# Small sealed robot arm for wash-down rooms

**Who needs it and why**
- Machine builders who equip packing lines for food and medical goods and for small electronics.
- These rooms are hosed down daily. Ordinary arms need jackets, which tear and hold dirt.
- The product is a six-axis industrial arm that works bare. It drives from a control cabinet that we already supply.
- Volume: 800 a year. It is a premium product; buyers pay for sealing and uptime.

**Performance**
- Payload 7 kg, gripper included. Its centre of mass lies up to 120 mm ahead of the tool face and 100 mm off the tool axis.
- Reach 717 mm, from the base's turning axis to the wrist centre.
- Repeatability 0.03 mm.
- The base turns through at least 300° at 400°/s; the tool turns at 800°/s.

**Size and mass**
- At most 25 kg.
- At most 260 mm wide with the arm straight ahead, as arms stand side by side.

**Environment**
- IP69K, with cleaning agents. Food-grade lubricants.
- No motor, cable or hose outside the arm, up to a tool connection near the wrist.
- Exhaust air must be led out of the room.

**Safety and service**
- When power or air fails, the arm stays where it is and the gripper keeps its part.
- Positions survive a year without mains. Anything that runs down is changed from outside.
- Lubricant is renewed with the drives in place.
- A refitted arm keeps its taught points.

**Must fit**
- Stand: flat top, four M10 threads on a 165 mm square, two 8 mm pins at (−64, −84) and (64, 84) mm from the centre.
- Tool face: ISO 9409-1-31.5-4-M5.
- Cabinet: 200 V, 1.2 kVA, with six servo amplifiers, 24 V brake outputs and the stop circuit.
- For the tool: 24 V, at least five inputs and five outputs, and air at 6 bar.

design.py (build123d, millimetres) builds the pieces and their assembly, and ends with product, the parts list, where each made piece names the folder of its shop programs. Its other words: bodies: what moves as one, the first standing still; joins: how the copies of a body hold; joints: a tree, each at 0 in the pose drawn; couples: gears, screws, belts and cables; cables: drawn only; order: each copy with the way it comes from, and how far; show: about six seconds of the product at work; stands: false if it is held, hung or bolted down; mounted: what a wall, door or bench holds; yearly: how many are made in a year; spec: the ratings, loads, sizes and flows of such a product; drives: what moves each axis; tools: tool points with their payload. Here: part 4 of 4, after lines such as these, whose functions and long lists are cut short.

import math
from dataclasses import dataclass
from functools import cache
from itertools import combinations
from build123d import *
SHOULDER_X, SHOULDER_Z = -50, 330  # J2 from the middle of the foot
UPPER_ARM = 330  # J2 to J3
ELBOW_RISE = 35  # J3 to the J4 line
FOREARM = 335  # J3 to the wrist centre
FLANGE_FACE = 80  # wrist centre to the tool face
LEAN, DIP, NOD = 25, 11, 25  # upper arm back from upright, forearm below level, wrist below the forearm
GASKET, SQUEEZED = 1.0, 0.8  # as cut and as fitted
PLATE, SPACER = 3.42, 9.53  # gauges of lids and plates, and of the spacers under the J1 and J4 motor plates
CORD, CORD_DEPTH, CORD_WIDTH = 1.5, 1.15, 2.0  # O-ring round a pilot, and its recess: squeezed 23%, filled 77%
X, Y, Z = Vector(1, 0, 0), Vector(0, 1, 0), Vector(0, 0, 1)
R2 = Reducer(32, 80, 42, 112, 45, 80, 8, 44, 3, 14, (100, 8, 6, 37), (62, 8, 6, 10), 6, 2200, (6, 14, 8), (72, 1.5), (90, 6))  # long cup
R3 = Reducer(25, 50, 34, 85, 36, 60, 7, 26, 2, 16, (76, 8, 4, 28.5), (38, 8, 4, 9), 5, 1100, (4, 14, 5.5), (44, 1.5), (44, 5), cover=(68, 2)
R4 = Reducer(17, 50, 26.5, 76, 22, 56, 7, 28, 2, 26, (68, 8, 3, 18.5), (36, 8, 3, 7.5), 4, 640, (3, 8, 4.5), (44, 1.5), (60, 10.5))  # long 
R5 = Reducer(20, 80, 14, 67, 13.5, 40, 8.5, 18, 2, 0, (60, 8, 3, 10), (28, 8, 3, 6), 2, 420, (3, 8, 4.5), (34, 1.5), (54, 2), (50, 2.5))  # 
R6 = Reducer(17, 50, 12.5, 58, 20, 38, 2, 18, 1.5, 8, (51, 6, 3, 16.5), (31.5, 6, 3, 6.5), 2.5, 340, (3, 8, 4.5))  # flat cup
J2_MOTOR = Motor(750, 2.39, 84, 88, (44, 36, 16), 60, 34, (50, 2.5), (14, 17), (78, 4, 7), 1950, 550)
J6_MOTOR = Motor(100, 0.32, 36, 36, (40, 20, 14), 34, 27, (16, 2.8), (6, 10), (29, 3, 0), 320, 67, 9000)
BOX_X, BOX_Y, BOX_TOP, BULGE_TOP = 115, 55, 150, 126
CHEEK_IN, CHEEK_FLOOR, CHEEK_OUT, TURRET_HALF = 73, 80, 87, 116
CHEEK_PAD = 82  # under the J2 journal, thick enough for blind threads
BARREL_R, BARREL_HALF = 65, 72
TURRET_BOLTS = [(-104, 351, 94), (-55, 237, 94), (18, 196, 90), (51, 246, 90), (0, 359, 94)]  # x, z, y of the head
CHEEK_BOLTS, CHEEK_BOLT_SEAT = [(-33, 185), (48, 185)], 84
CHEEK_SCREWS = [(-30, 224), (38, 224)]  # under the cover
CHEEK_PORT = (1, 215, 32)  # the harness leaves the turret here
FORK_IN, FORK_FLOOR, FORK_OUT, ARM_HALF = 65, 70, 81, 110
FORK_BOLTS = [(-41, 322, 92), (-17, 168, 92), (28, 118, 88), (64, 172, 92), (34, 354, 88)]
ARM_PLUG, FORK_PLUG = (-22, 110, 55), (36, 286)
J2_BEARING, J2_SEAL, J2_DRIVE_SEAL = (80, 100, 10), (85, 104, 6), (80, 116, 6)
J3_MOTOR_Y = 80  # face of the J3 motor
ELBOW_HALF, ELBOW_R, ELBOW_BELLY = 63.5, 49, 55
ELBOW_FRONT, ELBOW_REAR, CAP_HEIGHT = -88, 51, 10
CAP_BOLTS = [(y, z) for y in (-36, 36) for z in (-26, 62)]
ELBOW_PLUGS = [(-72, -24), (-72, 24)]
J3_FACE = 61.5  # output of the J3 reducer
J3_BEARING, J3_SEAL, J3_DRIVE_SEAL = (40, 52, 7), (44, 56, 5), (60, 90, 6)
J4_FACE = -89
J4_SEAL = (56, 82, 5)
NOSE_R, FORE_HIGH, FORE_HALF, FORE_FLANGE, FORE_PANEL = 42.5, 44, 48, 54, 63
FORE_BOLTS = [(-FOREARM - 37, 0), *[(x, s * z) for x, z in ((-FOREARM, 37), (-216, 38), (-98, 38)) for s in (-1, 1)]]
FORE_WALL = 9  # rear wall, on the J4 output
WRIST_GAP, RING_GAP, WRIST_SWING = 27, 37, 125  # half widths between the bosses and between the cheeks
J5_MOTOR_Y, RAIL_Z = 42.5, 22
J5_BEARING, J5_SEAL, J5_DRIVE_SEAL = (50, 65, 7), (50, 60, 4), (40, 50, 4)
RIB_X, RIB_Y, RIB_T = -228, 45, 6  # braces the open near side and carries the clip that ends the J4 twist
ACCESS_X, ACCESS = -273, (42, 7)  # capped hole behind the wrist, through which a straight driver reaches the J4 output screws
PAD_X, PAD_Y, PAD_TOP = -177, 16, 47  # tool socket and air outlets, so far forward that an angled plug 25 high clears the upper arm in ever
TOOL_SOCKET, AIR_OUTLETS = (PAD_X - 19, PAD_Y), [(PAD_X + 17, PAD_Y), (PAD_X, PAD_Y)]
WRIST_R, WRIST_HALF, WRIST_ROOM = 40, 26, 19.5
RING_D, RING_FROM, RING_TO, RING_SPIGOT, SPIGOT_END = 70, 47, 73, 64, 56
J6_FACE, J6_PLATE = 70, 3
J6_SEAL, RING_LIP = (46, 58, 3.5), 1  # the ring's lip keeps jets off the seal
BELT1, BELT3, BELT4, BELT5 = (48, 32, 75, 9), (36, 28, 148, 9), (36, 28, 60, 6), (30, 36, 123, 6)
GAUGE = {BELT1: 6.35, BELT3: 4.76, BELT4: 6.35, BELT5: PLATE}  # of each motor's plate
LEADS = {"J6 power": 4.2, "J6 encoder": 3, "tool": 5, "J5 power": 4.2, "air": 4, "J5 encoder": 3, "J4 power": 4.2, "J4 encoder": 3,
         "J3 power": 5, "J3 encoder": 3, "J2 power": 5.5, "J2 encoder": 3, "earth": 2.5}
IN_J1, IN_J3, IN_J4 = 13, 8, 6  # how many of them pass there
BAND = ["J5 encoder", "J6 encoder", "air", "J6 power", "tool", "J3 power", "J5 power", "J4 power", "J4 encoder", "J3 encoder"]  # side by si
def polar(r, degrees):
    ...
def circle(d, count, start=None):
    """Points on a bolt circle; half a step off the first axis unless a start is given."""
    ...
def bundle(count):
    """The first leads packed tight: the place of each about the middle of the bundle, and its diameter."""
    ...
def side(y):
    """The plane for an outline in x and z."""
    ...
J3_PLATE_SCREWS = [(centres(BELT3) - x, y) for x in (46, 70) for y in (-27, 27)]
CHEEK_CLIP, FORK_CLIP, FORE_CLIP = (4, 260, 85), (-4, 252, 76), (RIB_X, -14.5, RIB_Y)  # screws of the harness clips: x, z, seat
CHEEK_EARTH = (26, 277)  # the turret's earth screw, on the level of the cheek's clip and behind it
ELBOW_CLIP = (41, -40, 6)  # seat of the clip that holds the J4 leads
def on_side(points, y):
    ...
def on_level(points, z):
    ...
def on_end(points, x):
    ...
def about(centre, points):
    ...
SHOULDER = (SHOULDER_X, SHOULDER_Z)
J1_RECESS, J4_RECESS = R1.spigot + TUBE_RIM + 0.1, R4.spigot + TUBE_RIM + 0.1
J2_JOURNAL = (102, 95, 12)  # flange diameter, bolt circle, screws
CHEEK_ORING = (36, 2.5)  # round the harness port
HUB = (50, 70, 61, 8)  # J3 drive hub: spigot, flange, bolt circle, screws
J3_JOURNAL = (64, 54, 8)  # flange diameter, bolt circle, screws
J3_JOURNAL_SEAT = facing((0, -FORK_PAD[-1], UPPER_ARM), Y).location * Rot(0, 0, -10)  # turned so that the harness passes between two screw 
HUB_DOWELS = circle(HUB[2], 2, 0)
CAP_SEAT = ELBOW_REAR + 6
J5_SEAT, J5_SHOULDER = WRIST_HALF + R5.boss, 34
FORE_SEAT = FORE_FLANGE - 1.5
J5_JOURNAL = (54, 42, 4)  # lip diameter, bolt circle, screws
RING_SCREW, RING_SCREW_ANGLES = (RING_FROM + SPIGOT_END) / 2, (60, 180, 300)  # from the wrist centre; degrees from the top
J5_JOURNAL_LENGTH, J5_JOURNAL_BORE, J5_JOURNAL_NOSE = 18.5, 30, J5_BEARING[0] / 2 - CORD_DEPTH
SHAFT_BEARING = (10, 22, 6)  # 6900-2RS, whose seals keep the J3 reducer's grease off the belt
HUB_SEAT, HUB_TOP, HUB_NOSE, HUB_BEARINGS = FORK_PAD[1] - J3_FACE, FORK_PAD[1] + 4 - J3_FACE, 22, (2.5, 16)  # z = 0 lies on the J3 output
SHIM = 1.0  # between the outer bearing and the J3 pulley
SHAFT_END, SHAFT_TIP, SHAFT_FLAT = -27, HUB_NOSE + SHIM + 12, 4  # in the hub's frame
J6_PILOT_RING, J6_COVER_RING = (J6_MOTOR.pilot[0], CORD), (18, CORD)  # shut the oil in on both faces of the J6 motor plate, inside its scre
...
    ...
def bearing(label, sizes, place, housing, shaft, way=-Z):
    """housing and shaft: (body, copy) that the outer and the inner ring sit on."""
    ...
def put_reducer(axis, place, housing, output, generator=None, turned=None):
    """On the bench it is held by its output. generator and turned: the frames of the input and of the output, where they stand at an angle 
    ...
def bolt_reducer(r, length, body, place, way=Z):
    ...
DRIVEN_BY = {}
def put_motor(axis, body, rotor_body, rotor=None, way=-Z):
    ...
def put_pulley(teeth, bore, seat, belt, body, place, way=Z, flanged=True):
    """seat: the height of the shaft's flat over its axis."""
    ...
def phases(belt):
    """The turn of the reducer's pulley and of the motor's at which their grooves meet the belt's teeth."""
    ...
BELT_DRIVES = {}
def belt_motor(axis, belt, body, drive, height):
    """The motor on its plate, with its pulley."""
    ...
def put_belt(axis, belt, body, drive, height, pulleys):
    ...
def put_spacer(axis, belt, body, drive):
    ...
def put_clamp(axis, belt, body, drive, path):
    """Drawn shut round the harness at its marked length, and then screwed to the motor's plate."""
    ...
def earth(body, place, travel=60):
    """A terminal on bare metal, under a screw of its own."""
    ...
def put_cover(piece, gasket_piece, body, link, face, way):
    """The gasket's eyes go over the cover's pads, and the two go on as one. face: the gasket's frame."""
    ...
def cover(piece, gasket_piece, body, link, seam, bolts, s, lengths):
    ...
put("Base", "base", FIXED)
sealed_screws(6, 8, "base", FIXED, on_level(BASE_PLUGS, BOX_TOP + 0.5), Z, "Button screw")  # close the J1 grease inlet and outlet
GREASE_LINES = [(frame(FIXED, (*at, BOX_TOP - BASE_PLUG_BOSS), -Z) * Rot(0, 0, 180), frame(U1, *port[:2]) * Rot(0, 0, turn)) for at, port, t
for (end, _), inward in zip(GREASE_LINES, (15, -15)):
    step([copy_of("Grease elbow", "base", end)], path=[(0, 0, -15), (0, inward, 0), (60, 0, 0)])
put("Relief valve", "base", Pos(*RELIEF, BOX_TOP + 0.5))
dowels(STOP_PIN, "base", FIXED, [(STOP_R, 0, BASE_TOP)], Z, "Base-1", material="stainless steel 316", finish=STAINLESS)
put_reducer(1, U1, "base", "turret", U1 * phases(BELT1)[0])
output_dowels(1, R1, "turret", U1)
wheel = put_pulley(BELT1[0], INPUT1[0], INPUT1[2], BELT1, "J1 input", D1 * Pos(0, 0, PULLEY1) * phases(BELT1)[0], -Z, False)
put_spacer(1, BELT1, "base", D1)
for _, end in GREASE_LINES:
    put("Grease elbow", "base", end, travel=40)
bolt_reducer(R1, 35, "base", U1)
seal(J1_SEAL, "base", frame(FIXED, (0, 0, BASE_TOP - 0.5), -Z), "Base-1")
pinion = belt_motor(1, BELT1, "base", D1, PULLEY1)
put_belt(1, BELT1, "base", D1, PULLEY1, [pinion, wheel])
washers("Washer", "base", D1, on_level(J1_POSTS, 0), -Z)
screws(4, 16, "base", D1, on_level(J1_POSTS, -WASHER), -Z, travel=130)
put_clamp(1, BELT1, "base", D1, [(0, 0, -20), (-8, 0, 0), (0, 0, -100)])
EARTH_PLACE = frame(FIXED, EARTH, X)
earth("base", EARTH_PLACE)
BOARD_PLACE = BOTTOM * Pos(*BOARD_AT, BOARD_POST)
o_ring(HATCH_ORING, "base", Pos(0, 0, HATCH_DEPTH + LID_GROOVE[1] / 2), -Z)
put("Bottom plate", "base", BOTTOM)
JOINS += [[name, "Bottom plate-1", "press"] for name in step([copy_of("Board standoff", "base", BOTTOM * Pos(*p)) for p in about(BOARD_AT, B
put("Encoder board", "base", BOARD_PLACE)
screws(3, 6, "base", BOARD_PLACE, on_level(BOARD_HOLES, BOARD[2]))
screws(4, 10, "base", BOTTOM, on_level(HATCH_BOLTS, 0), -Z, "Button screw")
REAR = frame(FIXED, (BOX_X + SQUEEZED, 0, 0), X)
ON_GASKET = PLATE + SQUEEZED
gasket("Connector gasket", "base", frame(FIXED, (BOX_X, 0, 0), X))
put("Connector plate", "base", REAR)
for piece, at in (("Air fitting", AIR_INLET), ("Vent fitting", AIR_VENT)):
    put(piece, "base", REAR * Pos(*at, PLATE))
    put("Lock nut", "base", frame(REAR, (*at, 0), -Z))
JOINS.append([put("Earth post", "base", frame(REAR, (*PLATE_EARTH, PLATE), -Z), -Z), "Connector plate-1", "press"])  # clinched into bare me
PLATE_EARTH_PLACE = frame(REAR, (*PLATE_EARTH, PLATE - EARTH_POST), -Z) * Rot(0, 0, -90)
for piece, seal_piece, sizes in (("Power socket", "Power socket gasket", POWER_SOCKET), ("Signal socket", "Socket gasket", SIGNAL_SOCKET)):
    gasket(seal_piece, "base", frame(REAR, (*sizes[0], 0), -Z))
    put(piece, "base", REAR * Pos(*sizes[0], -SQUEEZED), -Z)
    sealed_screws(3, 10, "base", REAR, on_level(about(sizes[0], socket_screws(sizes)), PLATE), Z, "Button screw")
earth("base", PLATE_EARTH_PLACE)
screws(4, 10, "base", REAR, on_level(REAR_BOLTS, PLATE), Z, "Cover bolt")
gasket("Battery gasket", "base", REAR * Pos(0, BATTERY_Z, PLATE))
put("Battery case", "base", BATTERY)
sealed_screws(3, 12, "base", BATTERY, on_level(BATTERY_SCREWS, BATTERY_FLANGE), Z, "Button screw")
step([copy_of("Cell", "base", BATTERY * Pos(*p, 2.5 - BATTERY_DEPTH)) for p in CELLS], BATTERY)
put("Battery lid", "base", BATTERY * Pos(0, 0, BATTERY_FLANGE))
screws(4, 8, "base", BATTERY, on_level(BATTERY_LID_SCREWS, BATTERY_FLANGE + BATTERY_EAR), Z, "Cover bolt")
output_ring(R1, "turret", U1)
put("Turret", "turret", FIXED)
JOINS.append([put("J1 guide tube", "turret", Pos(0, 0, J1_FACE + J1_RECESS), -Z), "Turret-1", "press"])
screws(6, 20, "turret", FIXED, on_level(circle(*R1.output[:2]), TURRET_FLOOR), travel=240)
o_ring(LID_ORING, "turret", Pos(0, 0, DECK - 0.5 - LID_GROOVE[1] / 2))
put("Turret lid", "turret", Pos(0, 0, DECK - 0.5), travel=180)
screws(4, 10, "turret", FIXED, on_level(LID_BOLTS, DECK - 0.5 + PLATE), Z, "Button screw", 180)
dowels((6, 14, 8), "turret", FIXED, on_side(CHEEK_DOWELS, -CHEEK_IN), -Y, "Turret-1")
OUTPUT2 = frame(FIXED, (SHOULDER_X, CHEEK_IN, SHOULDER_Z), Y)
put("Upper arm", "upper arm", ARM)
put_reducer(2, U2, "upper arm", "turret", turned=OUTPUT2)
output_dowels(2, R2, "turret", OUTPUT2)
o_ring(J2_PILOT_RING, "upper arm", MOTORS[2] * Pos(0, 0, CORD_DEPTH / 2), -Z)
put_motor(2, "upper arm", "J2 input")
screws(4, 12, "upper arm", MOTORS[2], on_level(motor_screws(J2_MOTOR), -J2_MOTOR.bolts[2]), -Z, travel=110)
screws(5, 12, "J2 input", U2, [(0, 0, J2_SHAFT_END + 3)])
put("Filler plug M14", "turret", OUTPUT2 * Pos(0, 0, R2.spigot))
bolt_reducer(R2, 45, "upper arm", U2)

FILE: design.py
seal(J2_DRIVE_SEAL, "upper arm", frame(ARM, (0, BARREL_HALF - 0.5, 0), -Y), "Upper arm-1")
output_ring(R2, "turret", OUTPUT2)
bearing("J2", J2_BEARING, frame(ARM, (0, J2_SEAL[2] + 1 - BARREL_HALF, 0), Y), ("upper arm", "Upper arm-1"), ("turret", "J2 journal-1"))
seal(J2_SEAL, "upper arm", frame(ARM, (0, 0.5 - BARREL_HALF, 0), Y), "Upper arm-1")
for s in (-1, 1):
    screws(6, 8, "upper arm", ARM, [(ARM_PLUG[0], s * ARM_PLUG[2], ARM_PLUG[1])], s * Y, "Cover bolt")  # fills a spare thread
    sealed_screws(5, 6, "upper arm", ARM, on_side([FORK_PLUG], s * FORK_IN), -s * Y, "Button screw", 30)  # fills a spare thread
mount("upper arm", ARM, -Y, 240)
screws(6, 16, "turret", FIXED, on_side(about(SHOULDER, circle(*R2.output[:2])), CHEEK_FLOOR), Y)
bench()
put("Near cheek", "turret", FIXED)
o_ring(CHEEK_ORING, "turret", frame(FIXED, (CHEEK_PORT[0], -CHEEK_IN - 1, CHEEK_PORT[1]), Y))
mount("near cheek", FIXED, -Y, 80)
JOINS.append([put("Port bush", "turret", frame(FIXED, (CHEEK_PORT[0], -CHEEK_FLOOR, CHEEK_PORT[1]), Y), -Z), "Near cheek-1", "press"])
screws(8, 25, "turret", FIXED, on_side(CHEEK_BOLTS, -CHEEK_BOLT_SEAT), -Y, "Cover bolt")
screws(8, 12, "turret", FIXED, on_side(CHEEK_BOLTS, CHEEK_BOLT_SEAT), Y, "Cover bolt")  # fill spare threads
sealed_screws(6, 16, "turret", FIXED, on_side(CHEEK_SCREWS, -CHEEK_FLOOR), -Y)
JOURNAL2 = frame(FIXED, (SHOULDER_X, -CHEEK_PAD, SHOULDER_Z), Y)
o_ring((J2_SEAL[0], CORD), "turret", JOURNAL2 * Pos(0, 0, CORD_DEPTH / 2), -Z)
put("J2 journal", "turret", JOURNAL2, -Z)
screws(3, 8, "turret", JOURNAL2, on_level(circle(*J2_JOURNAL[1:]), -4), -Z)

# ---------------------------------------------------------------- elbow, J3 and J4
HUB_PLACE = frame(ARM, (0, J3_FACE, UPPER_ARM), Y)
SHAFT_PLACE = D3 * Pos(0, 0, J3_FACE - J3_MOTOR_Y) * phases(BELT3)[0]
bench()
put("Elbow housing", "elbow", ELBOW)
put_reducer(3, U3, "elbow", "upper arm", SHAFT_PLACE, HUB_PLACE)
bolt_reducer(R3, 35, "elbow", U3)
output_ring(R3, "upper arm", HUB_PLACE)
seal(J3_DRIVE_SEAL, "elbow", frame(ELBOW, (0, ELBOW_HALF - 2.5, 0), -Y), "Elbow housing-1")
bearing("J3", J3_BEARING, frame(ELBOW, (0, J3_SEAL[2] + 1 - ELBOW_HALF, 0), Y), ("elbow", "Elbow housing-1"), ("upper arm", "J3 journal-1"))
seal(J3_SEAL, "elbow", frame(ELBOW, (0, 0.5 - ELBOW_HALF, 0), Y), "Elbow housing-1")
bench()
put_reducer(4, U4, "elbow", "forearm", U4 * Rot(0, 0, J4_BOLTS_TURN) * phases(BELT4)[0])
output_dowels(4, R4, "forearm", U4)
wheel4 = put_pulley(BELT4[0], INPUT4[0], INPUT4[2], BELT4, "J4 input", D4 * Pos(0, 0, PULLEY4) * phases(BELT4)[0], -Z, False)
put_spacer(4, BELT4, "elbow", D4)
mount("J4 reducer", U4)
bolt_reducer(R4, 25, "elbow", U4)
seal(J4_SEAL, "elbow", frame(FORE, (ELBOW_FRONT + 0.5, 0, 0), X), "Elbow housing-1")
sealed_screws(6, 8, "elbow", ELBOW, on_level(ELBOW_PLUGS, 79.5), Z, "Cover bolt")  # close the J4 grease inlet and outlet
output_ring(R4, "forearm", U4)
mount("elbow", ARM, Z)
o_ring((HUB[0], CORD), "upper arm", HUB_PLACE * Pos(0, 0, HUB_SEAT - CORD_DEPTH / 2))
dowels((4, 10, 6), "upper arm", HUB_PLACE, on_level(HUB_DOWELS, HUB_SEAT), Z, "Upper arm-1")
bench()
put("J3 drive hub", "upper arm", HUB_PLACE)
# Dowels that stood in the J3 output would not pass the fork, so they are pressed into the bare hub, to a height gauge, and slide into the output.
dowels((*R3.dowel[:2], R3.dowel[1] - R3.dowel[2]), "upper arm", HUB_PLACE, on_level(R3.pins, 0), -Z, "J3 drive hub-1")
SHAFT_SEATS = ("upper arm", "J3 drive hub-1"), ("J3 input", "J3 input shaft-1")
bench()
put("J3 input shaft", "J3 input", SHAFT_PLACE)
bearing("Shaft", SHAFT_BEARING, HUB_PLACE * Pos(0, 0, HUB_BEARINGS[0]), *SHAFT_SEATS, Z)  # by its inner ring, down to the shaft's collar
mount("J3 shaft", HUB_PLACE, -Z)  # by the bearing's outer ring
bearing("Shaft", SHAFT_BEARING, HUB_PLACE * Pos(0, 0, HUB_BEARINGS[1]), *SHAFT_SEATS, Z)  # by both rings, with hub and shaft on the anvil
mount("J3 hub", HUB_PLACE)
screws(4, 25, "upper arm", HUB_PLACE, on_level(circle(*R3.output[:2]), HUB_TOP))
screws(4, 10, "upper arm", HUB_PLACE, on_level(circle(*HUB[2:]), HUB_TOP))
screws(4, 10, "J3 input", SHAFT_PLACE, [(0, 0, SHAFT_END - 3)], -Z, travel=150)
put("Filler plug M12", "elbow", frame(U3, (0, 0, -R3.seat - R3.tail[1]), -Z))
JOURNAL3 = ARM * J3_JOURNAL_SEAT
o_ring((J3_SEAL[0], CORD), "upper arm", JOURNAL3 * Pos(0, 0, CORD_DEPTH / 2), -Z)
put("J3 journal", "upper arm", JOURNAL3, -Z)
screws(3, 8, "upper arm", JOURNAL3, on_level(circle(*J3_JOURNAL[1:]), -4), -Z)
put("Shim ring", "J3 input", SHAFT_PLACE * Pos(0, 0, HUB_NOSE))
wheel = put_pulley(BELT3[0], 10, SHAFT_FLAT, BELT3, "J3 input", SHAFT_PLACE * Pos(0, 0, HUB_NOSE + SHIM))
bench()
pinion = belt_motor(3, BELT3, "upper arm", D3, PULLEY3)
mount("J3 motor", D3)
put_belt(3, BELT3, "upper arm", D3, PULLEY3, [pinion, wheel])
washers("Washer", "upper arm", D3, on_level(J3_PLATE_SCREWS, GAUGE[BELT3]))
screws(4, 12, "upper arm", D3, on_level(J3_PLATE_SCREWS, GAUGE[BELT3] + WASHER))
bench()
pinion = belt_motor(4, BELT4, "elbow", D4, PULLEY4)
mount("J4 motor", ELBOW, path=[(2, 0, 0), (0, 0.7, 0.5), (130, 0, 0)])
put_belt(4, BELT4, "elbow", D4, PULLEY4, [pinion, wheel4])
screws(3, 12, "elbow", D4, on_level(J4_POSTS, 0), -Z, travel=120)
put_clamp(4, BELT4, "elbow", D4, [(0, 0, -110)])
for port in PORTS[3]:
    put("Filler plug M5", "elbow", frame(U3, *port[:2]))

# ---------------------------------------------------------------- forearm, J5 and J6
bench()
put("Forearm", "forearm", FORE)
JOINS.append([put("J4 guide tube", "forearm", frame(FORE, (J4_FACE - J4_RECESS, 0, 0), -X), -Z), "Forearm-1", "press"])
seal(J5_DRIVE_SEAL, "forearm", frame(FORE, (-FOREARM, J5_SEAT - R5.nose[1] - J5_DRIVE_SEAL[2], 0), Y), "Forearm-1", Z)
seal(J5_SEAL, "forearm", frame(FORE, (-FOREARM, J5_SEAL[2] + 1 - J5_SHOULDER, 0), -Y), "Forearm-1", Z)
bearing("J5", J5_BEARING, frame(FORE, (-FOREARM, -J5_SHOULDER, 0), -Y), ("forearm", "Forearm-1"), ("wrist", "J5 journal-1"), Z)
put("Tool socket", "forearm", FORE * Pos(*TOOL_SOCKET, PAD_TOP))
OUTLETS = [FORE * Pos(*p, PAD_TOP) * Rot(0, 0, turn) for p, turn in zip(AIR_OUTLETS, (60, 60))]
step([copy_of("Air outlet", "forearm", place) for place in OUTLETS], FORE)
mount("forearm", FORE, -X)
screws(3, 14, "forearm", FORE, on_end(circle(*R4.output[:2]), J4_FACE - FORE_WALL), -X, travel=300)
JOINS.append([put("Access cap", "forearm", frame(FORE, (ACCESS_X, 0, 0), X), -Z), "Forearm-1", "press"])

LEAD_CLIP = frame(FORE, (RIB_X, RIB_T - RIB_Y, FORE_CLIP[1]), Y) * Rot(0, 0, 90)
step([copy_of("Lead clip", "forearm", LEAD_CLIP)], FORE, path=[(0, 6, 12), (50, 0, 0), (0, -60, 0)])
screws(3, 10, "forearm", FORE, on_side([FORE_CLIP], -RIB_Y), -Y)
OUTPUT5, JOURNAL5 = frame(WRIST, (0, WRIST_HALF, 0), -Y), frame(WRIST, (0, -WRIST_HALF, 0), Y)
bench()
put("Wrist housing", "wrist", WRIST)
o_ring((47.5, CORD), "wrist", JOURNAL5 * Pos(0, 0, CORD_WIDTH / 2), -Z)
mount("wrist housing", WRIST, -X)
bench()
put_reducer(5, U5, "forearm", "wrist", U5 * phases(BELT5)[0].inverse(), OUTPUT5)
output_dowels(5, R5, "wrist", OUTPUT5)
output_ring(R5, "wrist", OUTPUT5)
wheel = put_pulley(BELT5[0], INPUT5[0], INPUT5[2], BELT5, "J5 input", D5 * Pos(0, 0, PULLEY5) * phases(BELT5)[0])
mount("J5 reducer", U5, -Z)
bolt_reducer(R5, 14, "forearm", U5, -Z)
screws(3, 8, "wrist", WRIST, on_side(circle(*R5.output[:2]), WRIST_ROOM + 3), -Y, travel=100)
put("J5 journal", "wrist", JOURNAL5, -Z)
screws(3, 25, "wrist", JOURNAL5, on_level(circle(*J5_JOURNAL[1:]), -J5_JOURNAL_LENGTH), -Z)
bench()
put("J6 motor plate", "wrist", MOTORS[6])
o_ring(J6_PILOT_RING, "wrist", MOTORS[6] * Pos(0, 0, CORD_DEPTH / 2), -Z)
put_motor(6, "wrist", "J6 input")
screws(3, 8, "wrist", MOTORS[6], on_level(motor_screws(J6_MOTOR), J6_PLATE - 0.09), Z, "Sunk screw")
o_ring(J6_COVER_RING, "wrist", MOTORS[6] * Pos(0, 0, J6_PLATE + CORD_DEPTH / 2))
FLANGE = TOOL * Pos(0, 0, J6_FACE)
bench()
put_reducer(6, U6, "wrist", "flange", U6 * Rot(0, 0, 180))
output_dowels(6, R6, "flange", FLANGE, FLANGE_PINS)
mount("J6 reducer", U6)
screws(3, 8, "J6 input", U6, [(0, 0, J6_SHAFT_END + 3)])
put("Filler plug M8", "flange", U6 * Pos(0, 0, R6.spigot))
mount("J6 drive", U6)
bolt_reducer(R6, 25, "wrist", U6)
for piece, terminal in zip(("J6 power plug", "J6 encoder plug"), terminals(J6_MOTOR)):
    JOINS.append([put(piece, "wrist", frame(MOTORS[6], *terminal), travel=60), "J6 motor brake-1", "press"])
JOINS.append([put("Wrist grommet", "wrist", JOURNAL5 * Pos(0, 0, -GROMMET_AT), -Z), "J5 journal-1", "press"])
put("Tool flange", "flange", FLANGE)
sealed_screws(3, 12, "flange", FLANGE, on_level(FLANGE_BOLTS, FLANGE_SEAT), Z, "Cover bolt")
o_ring(RING_ORING, "wrist", TOOL * Pos(0, 0, (SPIGOT_END + RING_STEP) / 2))
bench()
put("Wrist ring", "wrist", TOOL)
seal(J6_SEAL, "wrist", frame(TOOL, (0, 0, RING_SEAL_SEAT), -Z), "Wrist ring-1", Z)
mount("wrist ring", TOOL)
for way in RING_SCREW_WAYS:
    screws(3, 4, "wrist", TOOL, [way * RING_D / 2 + Z * RING_SCREW], way, "Set screw", 15)
screws(3, 4, "wrist", TOOL, RING_PLUGS, Z, "Set screw", 15)
bench()
pinion = belt_motor(5, BELT5, "forearm", D5, PULLEY5)
put("Valve block", "forearm", D5 * Pos(VALVE_X, 0, 0), -Z)
screws(3, 8, "forearm", D5, on_level(VALVE_SCREWS, PLATE))
mount("J5 motor", D5)
put_belt(5, BELT5, "forearm", D5, PULLEY5, [pinion, wheel])
screws(3, 10, "forearm", D5, on_level(J5_PLATE_SLOTS, PLATE))
step([copy_of("Filler plug M5", "forearm", frame(U5, *port[:2])) for port in PORTS[5]], U5, -Z)

# ---------------------------------------------------------------- harness clips and covers
CLIPS = {"Harness clip": frame(FIXED, (CHEEK_CLIP[0], -CHEEK_CLIP[2], CHEEK_CLIP[1]), -Y) * Rot(0, 0, 198), "Fork clip": frame(ARM, (FORK_CLIP[0], -FORK_CLIP[2], FORK_CLIP[1]), -Y) * Rot(0, 0, 8)}
for (piece, place), body in zip(CLIPS.items(), ("turret", "upper arm")):
    put(piece, body, place)
    screws(3, 6, body, place, [(0, 0, CLIP_FOOT)])
ELBOW_CLIP_PLACE = frame(ELBOW, ELBOW_CLIP, X)
step([copy_of("Elbow clip", "elbow", ELBOW_CLIP_PLACE)], ELBOW, path=[(1, 0, 0), (0, 0, 15), (0, 6, 0), (60, 0, 0)])
screws(3, 6, "elbow", ELBOW_CLIP_PLACE, [(0, 0, CLIP_FOOT)])
TURRET_EARTH_PLACE = frame(FIXED, (CHEEK_EARTH[0], -CHEEK_CLIP[2], CHEEK_EARTH[1]), -Y) * Rot(0, 0, 150)
earth("turret", TURRET_EARTH_PLACE)
COLLAR = MOTORS[2] * Pos(0, 0, terminals(J2_MOTOR)[0][0].Z - GRIP_LENGTH)
JOINS.append([put("J2 harness collar", "upper arm", COLLAR, -Z), "J2 motor encoder-1", "press"])
JOINS.append([copy_of("Cable tie", "upper arm", COLLAR * Pos(0, 0, GRIP_LENGTH / 2)), "J2 harness collar-1", "clamp"])
ORDER.append({"put": ["Cable tie-1"], "in_place": "tied"})
for s, label in ((-1, "Near"), (1, "Far")):
    cover(f"{label} turret cover", "Turret cover gasket", "turret", FIXED, CHEEK_OUT, TURRET_BOLTS, s, {94: 14, 90: 10})
    cover(f"{label} arm cover", "Arm cover gasket", "upper arm", ARM, FORK_OUT, FORK_BOLTS, s, {92: 18, 88: 14})
    flip = FORE * Rot(90 - 90 * s, 0, 0)
    put_cover("Forearm cover", "Forearm cover gasket", "forearm", flip, flip * side(FORE_HALF + (SQUEEZED + GASKET) / 2).location, Y)
    sealed_screws(4, 12, "forearm", flip, on_side(FORE_BOLTS, FORE_SEAT), Y, "Button screw")
put_cover("Elbow cap", "Cap gasket", "elbow", ELBOW, frame(ELBOW, (ELBOW_REAR + (SQUEEZED - GASKET) / 2, 0, 0), X), X)
screws(4, 12, "elbow", ELBOW, on_end(CAP_BOLTS, CAP_SEAT), X, "Cover bolt")

# ================================================================ harness
# Rails, all from the controller in its own cabinet, whose two-channel stop circuit cuts the amplifiers and drops the brakes:
#   motors    200 V three-phase from six servo amplifiers, through the power socket. Rated and peak: J2 4.8 and 11 A in 0.75 mm2 cores, J1 and J3 2.7 and 8.1 A
#             in 0.5 mm2, all on 13 A contacts; J4 to J6 1.5 and 4.5 A in 0.25 mm2, on 7.5 A contacts
#   earth     three 13 A contacts, each with a 1.5 mm2 lead to a screw of its own: on the base, on the connector plate and on the near cheek; a core in each power lead to its
#             motor's frame, and so to the other links; the turret and the covers through their bare milled faces and pads
#   brakes    24 V, 0.3 A each, from six brake outputs; two 0.14 mm2 cores in each motor's power lead
#   encoders  5 V, 0.6 A in all, and a serial pair each; signal socket, then the encoder board, then one lead to each encoder
#   back-up   6 V from four C cells, 0.2 mA; through a fuse, a resistor and a diode on the encoder board into each encoder lead; a sense line tells the controller their voltage
#   tool      24 V, 1 A, six inputs and six outputs; signal socket to the tool socket in 17 cores of 0.14 mm2; two more outputs work the valve's two coils
#   air       6 bar, from the inlet on the base to the valve, which holds the gripper when power or air fails, and on to the two outlets; it exhausts into the hollow arm, which is
#             open through every joint to the vent on the base, from where a tube of 6 mm bore leads out of the room. In 5 m of it 6 l/min lose 0.003 bar and 20 l/min 0.03, so the
#             relief valve (0.1 bar) stays shut; if the inner tube bursts, it lets up to 400 l/min into a hose of 16 mm bore, also out of the room, and keeps the arm under 0.3 bar
# Leads are fine-stranded ETFE cores, loose in a sleeve 0.5 thick with H1 grease so that they slide when twisted. Cores of 0.75, 0.5, 0.25 and 0.14 mm2 are 1.5, 1.3, 1.0 and 0.75 across.
# Each lead is gripped on both sides of every joint that it crosses, so that no twist reaches a plug or a crimp: on the J1 motor plate, the near cheek, the J2 motor's collar, the fork,
# the J4 motor plate or the elbow's clip, the forearm's rib and in the J5 journal. From the cheek's clip to the collar each has a loop of 140 or more, of which J2's range takes 127 at most;
# the J6 leads have 150 for the 126 that J5 takes. Leads are threaded with their crimped contacts bare, and the plugs' housings go on afterwards.
# The leads of the encoder board hang in a loop, which lets the bottom plate down by 120 with all plugs in.
# Each lead is drawn in one length, though those through J4 part at plugs behind the elbow cap, for changing that belt
FINISHES = {"power": "orange rubber", "encoder": "green rubber", "tool": "grey rubber", "air": "blue plastic", "earth": "#7fb800 rubber"}
LOOP_Y, BAND_END_Y = -100, -40  # planes of the slack loop under the near turret cover, and of the leads' way out of the barrel
# the middle of the bundle up to the J2 axis, and from the neck on: body, corner, number of leads
LOWER_TRUNK = [("base", point(D1, 0, 0, -4), IN_J1), ("turret", Vector(0, 0, CHEEK_PORT[1]), IN_J1), ("turret", Vector(CHEEK_PORT[0], -95, CHEEK_PORT[1]), IN_J1),
               *[("turret", point(CLIPS["Harness clip"], *Vector(clip_loop("Harness clip")) + past), IN_J1) for past in (Vector(0, -5, 0), Vector(0, -20, 2))],
               ("turret", point(ARM, -18, LOOP_Y, -48), IN_J1), ("turret", point(ARM, 0, LOOP_Y, 0), IN_J1)]
TRUNK = [("upper arm", point(ARM, 10, -38, 90), IN_J3), ("upper arm", point(ARM, 24, -44, 140), IN_J3),
         ("upper arm", point(ARM, 20, -85, 178), IN_J3), ("upper arm", point(CLIPS["Fork clip"], *clip_loop("Fork clip")), IN_J3), ("upper arm", point(ELBOW, 0, -87, 0), IN_J3),
         ("elbow", point(ELBOW, 0, -49, 0), IN_J3), ("elbow", point(ELBOW, 9, -28, ELBOW_RISE + 5), IN_J4), ("elbow", point(ELBOW, -6, 0, ELBOW_RISE), IN_J4), ("elbow", point(D4, 0, 0, -4), IN_J4),
         ("forearm", point(FORE, -112, 0, 0), IN_J4), ("forearm", point(FORE, -172, point(FORE.inverse() * LEAD_CLIP, *clip_loop("Lead clip")).Y, FORE_CLIP[1] - CLIP_SIZES["Lead clip"][1]), IN_J4),
         ("forearm", point(LEAD_CLIP, *clip_loop("Lead clip")), IN_J4)]


def lane(lead, trunk):
    """One lead's corners along a trunk, as far as it runs in the bundle; its place there is carried round each bend."""
    k = list(LEADS).index(lead)
    ways = [(b[1] - a[1]).normalized() for a, b in zip(trunk, trunk[1:])]
    first = Y.cross(ways[0]).normalized()
    axes, corners = [first, ways[0].cross(first)], []
    for (body, at, count), before, after in zip(trunk, ways[:1] + ways, ways + ways[-1:]):
        if k >= count:
            break
        mitre, place = (before + after).normalized(), bundle(count)[0][k]
        shift = axes[0] * place.real + axes[1] * place.imag
        corners.append((body, at + shift - before * (shift.dot(mitre) / before.dot(mitre))))
        axes = [axis - mitre * (2 * axis.dot(mitre)) for axis in axes]
    return corners


def band(lead):
    """In from the loop, under the tie and along the J2 brake."""
    if lead not in BAND:
        return []
    widths, r = [LEADS[name] for name in BAND], J2_MOTOR.brake_d / 2 + 0.1
    along = sum(widths[:BAND.index(lead)]) + LEADS[lead] / 2 - sum(widths) / 2
    z, x = polar(r + LEADS[lead] / 2, math.degrees(along / (r + 2)))
    collar = point(ARM.inverse() * COLLAR, 0, 0, 0).Y
    return via("upper arm", ARM, *[(x, y, z) for y in (collar - 3.4 * LEADS[lead], collar, BAND_END_Y)])


def route(lead):
    """From under the J1 clamp to where the lead leaves the harness."""
    lower = lane(lead, LOWER_TRUNK)[:{"earth": -2, "J2 power": -2}.get(lead)]
    return [("base", lower[0][1] - Z * 38)] + lower + band(lead) + lane(lead, TRUNK)


def kind_of(lead):
    return LEADS[lead], FINISHES[lead.split()[-1]]


def cable(kind, corners):
    """A cable through these corners, each rounded as widely as its neighbours leave room for."""
    d, finish = kind
    legs = [b - a for (_, a), (_, b) in zip(corners, corners[1:])]
    tans = [0, *[math.tan(math.radians(a.get_angle(b)) / 2) + 1e-6 for a, b in zip(legs, legs[1:])], 0]
    through = [[corners[0][0], list(corners[0][1]), list(legs[0].normalized())]]
    for k in range(1, len(legs)):
        r = min(4.5 * d, *[0.98 * legs[j].length / (tans[j] + tans[j + 1]) for j in (k - 1, k)])
        for leg, s in ((legs[k - 1], -1), (legs[k], 1)) if r * tans[k] > 1 else ((legs[k - 1] + legs[k], 0),):
            at = corners[k][1] + leg.normalized() * (s * r * tans[k])
            if (at - Vector(through[-1][1])).length > 2:
                through.append([corners[k][0], list(at), list(leg.normalized())])
    return {"d": d, "finish": finish, "through": through + [[corners[-1][0], list(corners[-1][1]), list(legs[-1].normalized())]]}


def via(body, link, *points):
    return [(body, point(link, *p)) for p in points]


def into_motor(axis, k, body, *ahead):
    """Straight into a plug, past corners so far ahead of it."""
    at, way = terminals(MOTOR_OF[axis][1])[k]
    return via(body, MOTORS[axis], *[tuple(at + way * far) for far in (*ahead, 0)])


def in_elbow_clip(lead, u):
    """Up through the clip, u from its middle."""
    x, y, z = point(ELBOW.inverse() * ELBOW_CLIP_PLACE, *clip_loop("Elbow clip"))
    return via("elbow", ELBOW, (x + u, y - 1, z - 24), (x + u, y, z - 5), (x + u, y, z + 11 * LEADS[lead]))


SOCKET_BACK = BOX_X - SOCKET_DEPTH


def from_socket(socket, u, v):
    """Out of the back of a socket, and round the J1 motor on that side."""
    y, z, s = socket[0][0] + u, socket[0][1] + v, math.copysign(1, socket[0][0])
    return via("base", FIXED, (SOCKET_BACK, y, z), (92 + 0.4 * s * u, y, z), (66 + 0.4 * s * u, s * 44 + u, z - 6), (20 - 0.4 * s * u, s * 44 + u, z - 6))


ENCODER_PLUGS = [(-6, y) for y in (-30, -18, -6, 6, 18, 30)]  # on the board
SIGNAL_PLUG, BATTERY_PLUG = (13, 14), (13, -24)


def from_board(at, y):
    """Up from a plug, and round the service loop at this y."""
    return via("base", BOARD_PLACE, (*at, BOARD[2]), (*at, 26)) + via("base", FIXED, (-68, y, 44), (-68, y, 92), (-30, y, 92), (-30, y, 56))


TO_MOTOR = {  # from where a lead leaves the bundle: corners, and the straight lengths before its plug
    "J2 power": (via("turret", ARM, (-24, -104, -38), (-17, -106, 10)), 28, GRIP_LENGTH), "J2 encoder": ([], 22, GRIP_LENGTH), "J3 power": (via("upper arm", ARM, (12, BAND_END_Y, 68)), 24), "J3 encoder": (via("upper arm", ARM, (26, BAND_END_Y, 62)), 24),
    "J4 power": (via("elbow", ELBOW, (3, -35, -4)) + in_elbow_clip("J4 power", -1.4), 33), "J4 encoder": (via("elbow", ELBOW, (2, -38, -8)) + in_elbow_clip("J4 encoder", 2), 23),
    "J5 power": (via("forearm", FORE, (-255, -30, -26)), 30), "J5 encoder": (via("forearm", FORE, (-250, -33, -26)), 28),
    "J6 power": (via("forearm", FORE, (-243, -32, -27), (-260, -54, -18), (-279, -54, 17), (-312, -54, -27)), 28, GROMMET_AT),
    "J6 encoder": (via("forearm", FORE, (-241, -33, -24), (-251, -53, -13), (-277, -54, 30), (-309, -53, -17)), 27, GROMMET_AT)}
CABLES = [cable(kind_of("J3 power"), from_socket(POWER_SOCKET, 3, -6) + via("base", FIXED, (-8, -33, 34)) + into_motor(1, 0, "base", 27)),
          cable(kind_of("J3 encoder"), from_board(ENCODER_PLUGS[0], -26) + via("base", FIXED, (-22, -14, 26)) + into_motor(1, 1, "base", 28))]
for n in range(2, 7):
    starts = from_socket(POWER_SOCKET, 3 - 6 * ((n - 1) % 2), 6 * ((n - 1) // 2 - 1)), from_board(ENCODER_PLUGS[n - 1], 0.7 * ENCODER_PLUGS[n - 1][1])
    for k, lead in enumerate((f"J{n} power", f"J{n} encoder")):
        CABLES.append(cable(kind_of(lead), starts[k] + route(lead) + TO_MOTOR[lead][0] + into_motor(n, k, INPUTS[n][0], *TO_MOTOR[lead][1:])))
VALVE_END = J5_MOTOR_Y - VALVE_LENGTH
VALVE_AT = VALVE_X - FOREARM
SOCKET_END = PAD_TOP - FITTING_PORT
CABLES += [
    cable((LEADS["tool"], FINISHES["encoder"]), from_socket(SIGNAL_SOCKET, 0, -4) + via("base", FIXED, (-24, 40, 36)) + from_board(SIGNAL_PLUG, 30)[:0:-1][1:] + from_board(SIGNAL_PLUG, 30)[:1]),
    cable((2.5, "red rubber"), via("base", FIXED, (BOX_X + SQUEEZED + ON_GASKET - BATTERY_DEPTH + 5, -BATTERY_SIDE / 2, BATTERY_Z), (89, -41, BATTERY_Z - 3), (62, -48, 78), (0, -52, 60)) + from_board(BATTERY_PLUG, -34)[::-1]),
    cable(kind_of("tool"), from_socket(SIGNAL_SOCKET, 0, 3) + route("tool") + via("forearm", FORE, (-260, -26, -24), (-258, 0, 30), (TOOL_SOCKET[0] - 28, PAD_Y, SOCKET_END), (TOOL_SOCKET[0] - 6, PAD_Y, SOCKET_END))),
    cable(kind_of("air"), via("base", FIXED, (BOX_X + SQUEEZED + PLATE - FITTING_LENGTH, *AIR_INLET), (89, *AIR_INLET), (87, 40, 58), (20, 44, 52)) + route("air")
          + via("forearm", FORE, (-248, -30, -27), (VALVE_AT - 8, -14, -12), (VALVE_AT - 4, VALVE_END, -10))),
    *[cable(kind_of("air"), via("forearm", FORE, (VALVE_AT + dx, VALVE_END, 10), (VALVE_AT + dx, -22 - dy, 10), (-216, -20 - dy, 30)) + via("forearm", place, (-26 - dy, 0, -FITTING_PORT), (-4, 0, -FITTING_PORT)))
      for place, dx, dy in zip(OUTLETS, (-3, 3), (6, 0))],
    cable(kind_of("earth"), via("base", EARTH_PLACE, (LUG_REACH, 0, 2)) + via("base", FIXED, (99, -6, 64), (85, -7, 58), (86, -12, 42), (SOCKET_BACK, -12, 42))),
    cable(kind_of("earth"), via("base", PLATE_EARTH_PLACE, (LUG_REACH, 0, 2), (LUG_REACH + 9, 0, 2)) + via("base", FIXED, (86, 3, 55), (86, -10, 36), (SOCKET_BACK, -10, 36))),
    cable(kind_of("earth"), from_socket(POWER_SOCKET, 0, 11) + route("earth") + via("turret", TURRET_EARTH_PLACE, (LUG_REACH + 16, 0, 2), (LUG_REACH, 0, 2))),
    *[cable((4, "white plastic"), via("base", upper, SPOUT, SPOUT + X * 13) + via("base", lower, SPOUT + X * 16, SPOUT)) for upper, lower in GREASE_LINES],  # grease to J1 and from it
    cable((2.5, "black rubber"), via("forearm", FORE, (TOOL_SOCKET[0] - 4, PAD_Y - 4, SOCKET_END), (-216, -4, 27), (VALVE_AT - 6, -14, 22), (VALVE_AT - 6, -14, 3), (VALVE_AT - 6, VALVE_END, 3))),
]

def copies(piece):
    shape = MAKERS[piece]()
    return [place * shape for place in PLACES[piece]]


if __name__ == "__main__":
    assembly = Compound(children=[
        *copies("Base"),  # Base
        *copies("J1 motor spacer"),  # J1 motor spacer
        *copies("J1 motor plate"),  # J1 motor plate
        *copies("Bottom plate"),  # Bottom plate
        *copies("Encoder board"),  # Encoder board
        *copies("Connector gasket"),  # Connector gasket
        *copies("Connector plate"),  # Connector plate
        *copies("Power socket gasket"),  # Power socket gasket
        *copies("Socket gasket"),  # Socket gasket
        *copies("Battery gasket"),  # Battery gasket
        *copies("Turret"),  # Turret
        *copies("J1 guide tube"),  # J1 guide tube
        *copies("Turret lid"),  # Turret lid
        *copies("Upper arm"),  # Upper arm
        *copies("Near cheek"),  # Near cheek
        *copies("J2 journal"),  # J2 journal
        *copies("Elbow housing"),  # Elbow housing
        *copies("J4 motor spacer"),  # J4 motor spacer
        *copies("J3 drive hub"),  # J3 drive hub
        *copies("J3 input shaft"),  # J3 input shaft
        *copies("J3 journal"),  # J3 journal
        *copies("J3 motor plate"),  # J3 motor plate
        *copies("J4 motor plate"),  # J4 motor plate
        *copies("Forearm"),  # Forearm
        *copies("J4 guide tube"),  # J4 guide tube
        *copies("Wrist housing"),  # Wrist housing
        *copies("J5 journal"),  # J5 journal
        *copies("J6 motor plate"),  # J6 motor plate
        *copies("Tool flange"),  # Tool flange
        *copies("Wrist ring"),  # Wrist ring
        *copies("J5 motor plate"),  # J5 motor plate
        *copies("J2 harness collar"),  # J2 harness collar
        *copies("Near turret cover"),  # Near turret cover
        *copies("Turret cover gasket"),  # Turret cover gasket
        *copies("Near arm cover"),  # Near arm cover
        *copies("Arm cover gasket"),  # Arm cover gasket
        *copies("Forearm cover"),  # Forearm cover
        *copies("Forearm cover gasket"),  # Forearm cover gasket
        *copies("Far turret cover"),  # Far turret cover
        *copies("Far arm cover"),  # Far arm cover
        *copies("Elbow cap"),  # Elbow cap
        *copies("Cap gasket"),  # Cap gasket
        *copies("Sealing washer M6"),  # Sealing washer M6
        *copies("Grease elbow"),  # Grease elbow
        *copies("Relief valve"),  # Relief valve
        *copies("Dowel 12x32"),  # Dowel 12x32
        *copies("J1 reducer housing"),  # J1 reducer housing
        *copies("J1 reducer output"),  # J1 reducer output
        *copies("J1 wave generator"),  # J1 wave generator
        *copies("Pulley 48T bore 36"),  # Pulley 48T bore 36
        *copies("Lip seal 96x128"),  # Lip seal 96x128
        *copies("Main motor stator"),  # Main motor stator
        *copies("Main motor brake"),  # Main motor brake
        *copies("Main motor encoder"),  # Main motor encoder
        *copies("Main motor rotor"),  # Main motor rotor
        *copies("Pulley 32T bore 14"),  # Pulley 32T bore 14
        *copies("J1 belt"),  # J1 belt
        *copies("Washer"),  # Washer
        *copies("J1 harness clamp"),  # J1 harness clamp
        *copies("Earth terminal"),  # Earth terminal
        *copies("O-ring 153.5x1.8"),  # O-ring 153.5x1.8
        *copies("Board standoff"),  # Board standoff
        *copies("Air fitting"),  # Air fitting
        *copies("Lock nut"),  # Lock nut
        *copies("Vent fitting"),  # Vent fitting
        *copies("Earth post"),  # Earth post
        *copies("Power socket"),  # Power socket
        *copies("Sealing washer M3"),  # Sealing washer M3
        *copies("Signal socket"),  # Signal socket
        *copies("Battery case"),  # Battery case
        *copies("Cell"),  # Cell
        *copies("Battery lid"),  # Battery lid
        *copies("O-ring 72x1.5"),  # O-ring 72x1.5
        *copies("Dowel 6x14"),  # Dowel 6x14
        *copies("O-ring 77x1.8"),  # O-ring 77x1.8
        *copies("J2 reducer housing"),  # J2 reducer housing
        *copies("J2 reducer output"),  # J2 reducer output
        *copies("J2 wave generator"),  # J2 wave generator
        *copies("O-ring 50x1.5"),  # O-ring 50x1.5
        *copies("J2 motor stator"),  # J2 motor stator
        *copies("J2 motor brake"),  # J2 motor brake
        *copies("J2 motor encoder"),  # J2 motor encoder
        *copies("J2 motor rotor"),  # J2 motor rotor
        *copies("Filler plug M14"),  # Filler plug M14
        *copies("Lip seal 80x116"),  # Lip seal 80x116
        *copies("J2 bearing outer ring"),  # J2 bearing outer ring
        *copies("J2 bearing inner ring"),  # J2 bearing inner ring
        *copies("Lip seal 85x104"),  # Lip seal 85x104
        *copies("Sealing washer M5"),  # Sealing washer M5
        *copies("O-ring 36x2.5"),  # O-ring 36x2.5
        *copies("Port bush"),  # Port bush
        *copies("O-ring 85x1.5"),  # O-ring 85x1.5
        *copies("J3 reducer housing"),  # J3 reducer housing
        *copies("J3 reducer output"),  # J3 reducer output
        *copies("J3 wave generator"),  # J3 wave generator
        *copies("O-ring 44x1.5"),  # O-ring 44x1.5
        *copies("Lip seal 60x90"),  # Lip seal 60x90
        *copies("J3 bearing outer ring"),  # J3 bearing outer ring
        *copies("J3 bearing inner ring"),  # J3 bearing inner ring
        *copies("Lip seal 44x56"),  # Lip seal 44x56
        *copies("J4 reducer housing"),  # J4 reducer housing
        *copies("J4 reducer output"),  # J4 reducer output
        *copies("J4 wave generator"),  # J4 wave generator
        *copies("Pulley 36T bore 25"),  # Pulley 36T bore 25
        *copies("Lip seal 56x82"),  # Lip seal 56x82
        *copies("Dowel 3x8"),  # Dowel 3x8
        *copies("Dowel 4x10"),  # Dowel 4x10
        *copies("Shaft bearing outer ring"),  # Shaft bearing outer ring
        *copies("Shaft bearing inner ring"),  # Shaft bearing inner ring
        *copies("Dowel 4x14"),  # Dowel 4x14
        *copies("Filler plug M12"),  # Filler plug M12
        *copies("Shim ring"),  # Shim ring
        *copies("Pulley 36T bore 10"),  # Pulley 36T bore 10
        *copies("Pulley 28T bore 14"),  # Pulley 28T bore 14
        *copies("J3 belt"),  # J3 belt
        *copies("Wrist motor stator"),  # Wrist motor stator
        *copies("Wrist motor brake"),  # Wrist motor brake
        *copies("Wrist motor encoder"),  # Wrist motor encoder
        *copies("Wrist motor rotor"),  # Wrist motor rotor
        *copies("Pulley 28T bore 8"),  # Pulley 28T bore 8
        *copies("J4 belt"),  # J4 belt
        *copies("J4 harness clamp"),  # J4 harness clamp
        *copies("Filler plug M5"),  # Filler plug M5
        *copies("Lip seal 40x50"),  # Lip seal 40x50
        *copies("Lip seal 50x60"),  # Lip seal 50x60
        *copies("J5 bearing outer ring"),  # J5 bearing outer ring
        *copies("J5 bearing inner ring"),  # J5 bearing inner ring
        *copies("Tool socket"),  # Tool socket
        *copies("Air outlet"),  # Air outlet
        *copies("Access cap"),  # Access cap
        *copies("Lead clip"),  # Lead clip
        *copies("O-ring 47.5x1.5"),  # O-ring 47.5x1.5
        *copies("J5 reducer housing"),  # J5 reducer housing
        *copies("J5 reducer output"),  # J5 reducer output
        *copies("J5 wave generator"),  # J5 wave generator
        *copies("O-ring 34x1.5"),  # O-ring 34x1.5
        *copies("Pulley 30T bore 8"),  # Pulley 30T bore 8
        *copies("O-ring 16x1.5"),  # O-ring 16x1.5
        *copies("J6 motor stator"),  # J6 motor stator
        *copies("J6 motor brake"),  # J6 motor brake
        *copies("J6 motor encoder"),  # J6 motor encoder
        *copies("J6 motor rotor"),  # J6 motor rotor
        *copies("O-ring 18x1.5"),  # O-ring 18x1.5
        *copies("J6 reducer housing"),  # J6 reducer housing
        *copies("J6 reducer output"),  # J6 reducer output
        *copies("J6 wave generator"),  # J6 wave generator
        *copies("Filler plug M8"),  # Filler plug M8
        *copies("J6 power plug"),  # J6 power plug
        *copies("J6 encoder plug"),  # J6 encoder plug
        *copies("Wrist grommet"),  # Wrist grommet
        *copies("O-ring 58x2.5"),  # O-ring 58x2.5
        *copies("Lip seal 46x58"),  # Lip seal 46x58
        *copies("Pulley 36T bore 8"),  # Pulley 36T bore 8
        *copies("Valve block"),  # Valve block
        *copies("J5 belt"),  # J5 belt
        *copies("Harness clip"),  # Harness clip
        *copies("Fork clip"),  # Fork clip
        *copies("Elbow clip"),  # Elbow clip
        *copies("Cable tie"),  # Cable tie
        *copies("Sealing washer M4"),  # Sealing washer M4
        *copies("Button screw M3x10"),  # Button screw M3x10
        *copies("Button screw M3x12"),  # Button screw M3x12
        *copies("Button screw M4x10"),  # Button screw M4x10
        *copies("Button screw M4x12"),  # Button screw M4x12
        *copies("Button screw M5x6"),  # Button screw M5x6
        *copies("Button screw M6x8"),  # Button screw M6x8
        *copies("Cover bolt M3x12"),  # Cover bolt M3x12
        *copies("Cover bolt M4x10"),  # Cover bolt M4x10
        *copies("Cover bolt M4x12"),  # Cover bolt M4x12
        *copies("Cover bolt M4x14"),  # Cover bolt M4x14
        *copies("Cover bolt M4x18"),  # Cover bolt M4x18
        *copies("Cover bolt M4x8"),  # Cover bolt M4x8
        *copies("Cover bolt M6x8"),  # Cover bolt M6x8
        *copies("Cover bolt M8x12"),  # Cover bolt M8x12
        *copies("Cover bolt M8x25"),  # Cover bolt M8x25
        *copies("Screw M3x10"),  # Screw M3x10
        *copies("Screw M3x12"),  # Screw M3x12
        *copies("Screw M3x14"),  # Screw M3x14
        *copies("Screw M3x25"),  # Screw M3x25
        *copies("Screw M3x6"),  # Screw M3x6
        *copies("Screw M3x8"),  # Screw M3x8
        *copies("Screw M4x10"),  # Screw M4x10
        *copies("Screw M4x12"),  # Screw M4x12
        *copies("Screw M4x16"),  # Screw M4x16
        *copies("Screw M4x25"),  # Screw M4x25
        *copies("Screw M4x35"),  # Screw M4x35
        *copies("Screw M4x6"),  # Screw M4x6
        *copies("Screw M5x12"),  # Screw M5x12
        *copies("Screw M5x35"),  # Screw M5x35
        *copies("Screw M6x16"),  # Screw M6x16
        *copies("Screw M6x20"),  # Screw M6x20
        *copies("Screw M6x45"),  # Screw M6x45
        *copies("Set screw M3x3"),  # Set screw M3x3
        *copies("Set screw M3x4"),  # Set screw M3x4
        *copies("Set screw M3x6"),  # Set screw M3x6
        *copies("Sunk screw M3x16"),  # Sunk screw M3x16
        *copies("Sunk screw M3x8"),  # Sunk screw M3x8
    ])

# ================================================================ product
LINKS = ["base", "turret", "upper arm", "elbow", "forearm", "wrist", "flange"]
J3_POSE = -LEAN - DIP
# Ranges are the controller's, each axis by itself; it also keeps the wrist out of the base and the floor. It counts J3 against the level, 420 degrees in all;
# here J3 stands against the upper arm
# Rated: the less of the reducer's allowed average and motor x ratio x 0.7. Stretched out with 7 kg at the wrist's allowed 16.6 N m, J2 holds 110 N m and J3 53; J6 holds its allowed 9.4.
# The rest of the peak brings each axis to speed in about 0.3 s, rotor and all; top speed lasts under a second, on the motor's short-time rating.
# The motors run at 5625, 5070, 5680, 5890, 6060 and 8330 rpm, and the reducers' inputs at 3750, 5070, 4420, 4580, 7270 and 8330.
# At their peaks the bearings that stand alone are tilted by 420 N m (J1), 100 (J4) and 35 (J6).
AXES = {1: (FIXED, Z, (-170, 170), 66, 200, 450), 2: (ARM, -Y, (-100 + LEAN, 145 + LEAN), 130, 304, 380), 3: (ELBOW, Y, (-70 - J3_POSE, 205 - J3_POSE), 58, 127, 520),
        4: (FORE, -X, (-190, 190), 21, 44, 550), 5: (WRIST, Y, (NOD - WRIST_SWING, NOD + WRIST_SWING), 22, 44, 545), 6: (TOOL, Z, (-360, 360), 11, 23, 1000)}
joints, couples, drives = [], [], []
for n, (link, way, travel, rated, peak, speed) in AXES.items():
    hinge = {"type": "hinge", "at": list(link.position), "axis": list(heading(link, way))}
    joints.append({"name": f"J{n}", "on": LINKS[n - 1], "moves": LINKS[n], "range": list(travel), **hinge})
    joints.append({"name": f"J{n} input", "on": INPUTS[n][0], "moves": f"J{n} input", **hinge})
    couples.append({"follows": f"J{n} input", "drive": f"J{n}", "ratio": INPUTS[n][1], "between": [f"J{n} wave generator-1", f"J{n} reducer {'housing' if n == 3 else 'output'}-1"], "unit": True})
    drives.append({"joint": f"J{n}", "by": DRIVEN_BY[n], "rated": rated, "peak": peak, "speed": speed, "brake": True})
    if n in BELT_DRIVES:
        pulleys, belt, shaft = BELT_DRIVES[n]
        joints.append({"name": f"J{n} motor", "on": INPUTS[n][0], "moves": f"J{n} motor", **hinge, "at": list(shaft.position)})
        couples.append({"follows": f"J{n} motor", "drive": f"J{n} input", "between": pulleys, "belt": belt})

product = {
    "name": "Sealed six-axis cleanroom robot arm, 7 kg, 717 mm",
    "yearly": 800,
    "pieces": PIECES,
    "bodies": BODIES,
    "joins": JOINS,
    "joints": joints,
    "couples": couples,
    "drives": drives,
    "tools": [{"on": "Tool flange-1", "at": list(point(TOOL, 0, 0, FLANGE_FACE)), "payload_kg": 7}],
    "cables": CABLES,
    "order": ORDER,
    "stands": False,
    "mounted": ["Base-1"],
    "show": [
        {"move": {"J1": -70, "J2": 60, "J3": 25, "J5": -20, "J6": 90}, "seconds": 1.3},
        {"move": {"J2": 80, "J3": 32, "J5": -6}, "seconds": 0.6},
        {"move": {"J1": 0, "J2": 20, "J3": 55, "J4": 180, "J5": 70, "J6": -180}, "seconds": 1.4},
        {"move": {"J1": 105, "J2": 80, "J3": 32, "J4": 0, "J5": -6, "J6": 270}, "seconds": 1.5},
        {"move": {"J1": 0, "J2": 0, "J3": 0, "J4": 0, "J5": 0, "J6": 0}, "seconds": 1.4},
    ],
    "spec": {"grams": 25000, "volts": 200, "watts": 1200, "mates": [["Tool flange-1", "PCD 31.5"], ["Base-1", "holes 165"]],
             "ip": 69,  # IP69K
             "loads": [{"joint": f"J{n}", "newton_metres": row[4]} for n, row in AXES.items()] + [{"on": "Tool flange-1", "newtons": 210, "way": [0, 0, -1]}],  # peak torques; 7 kg at 3 g
             "flows": [{"of": "air", "bar": 6, "bore": 2.5, "in": list(point(REAR, *AIR_INLET, PLATE)), "out": list(point(OUTLETS[0], 0, 0, 0))}]},
}
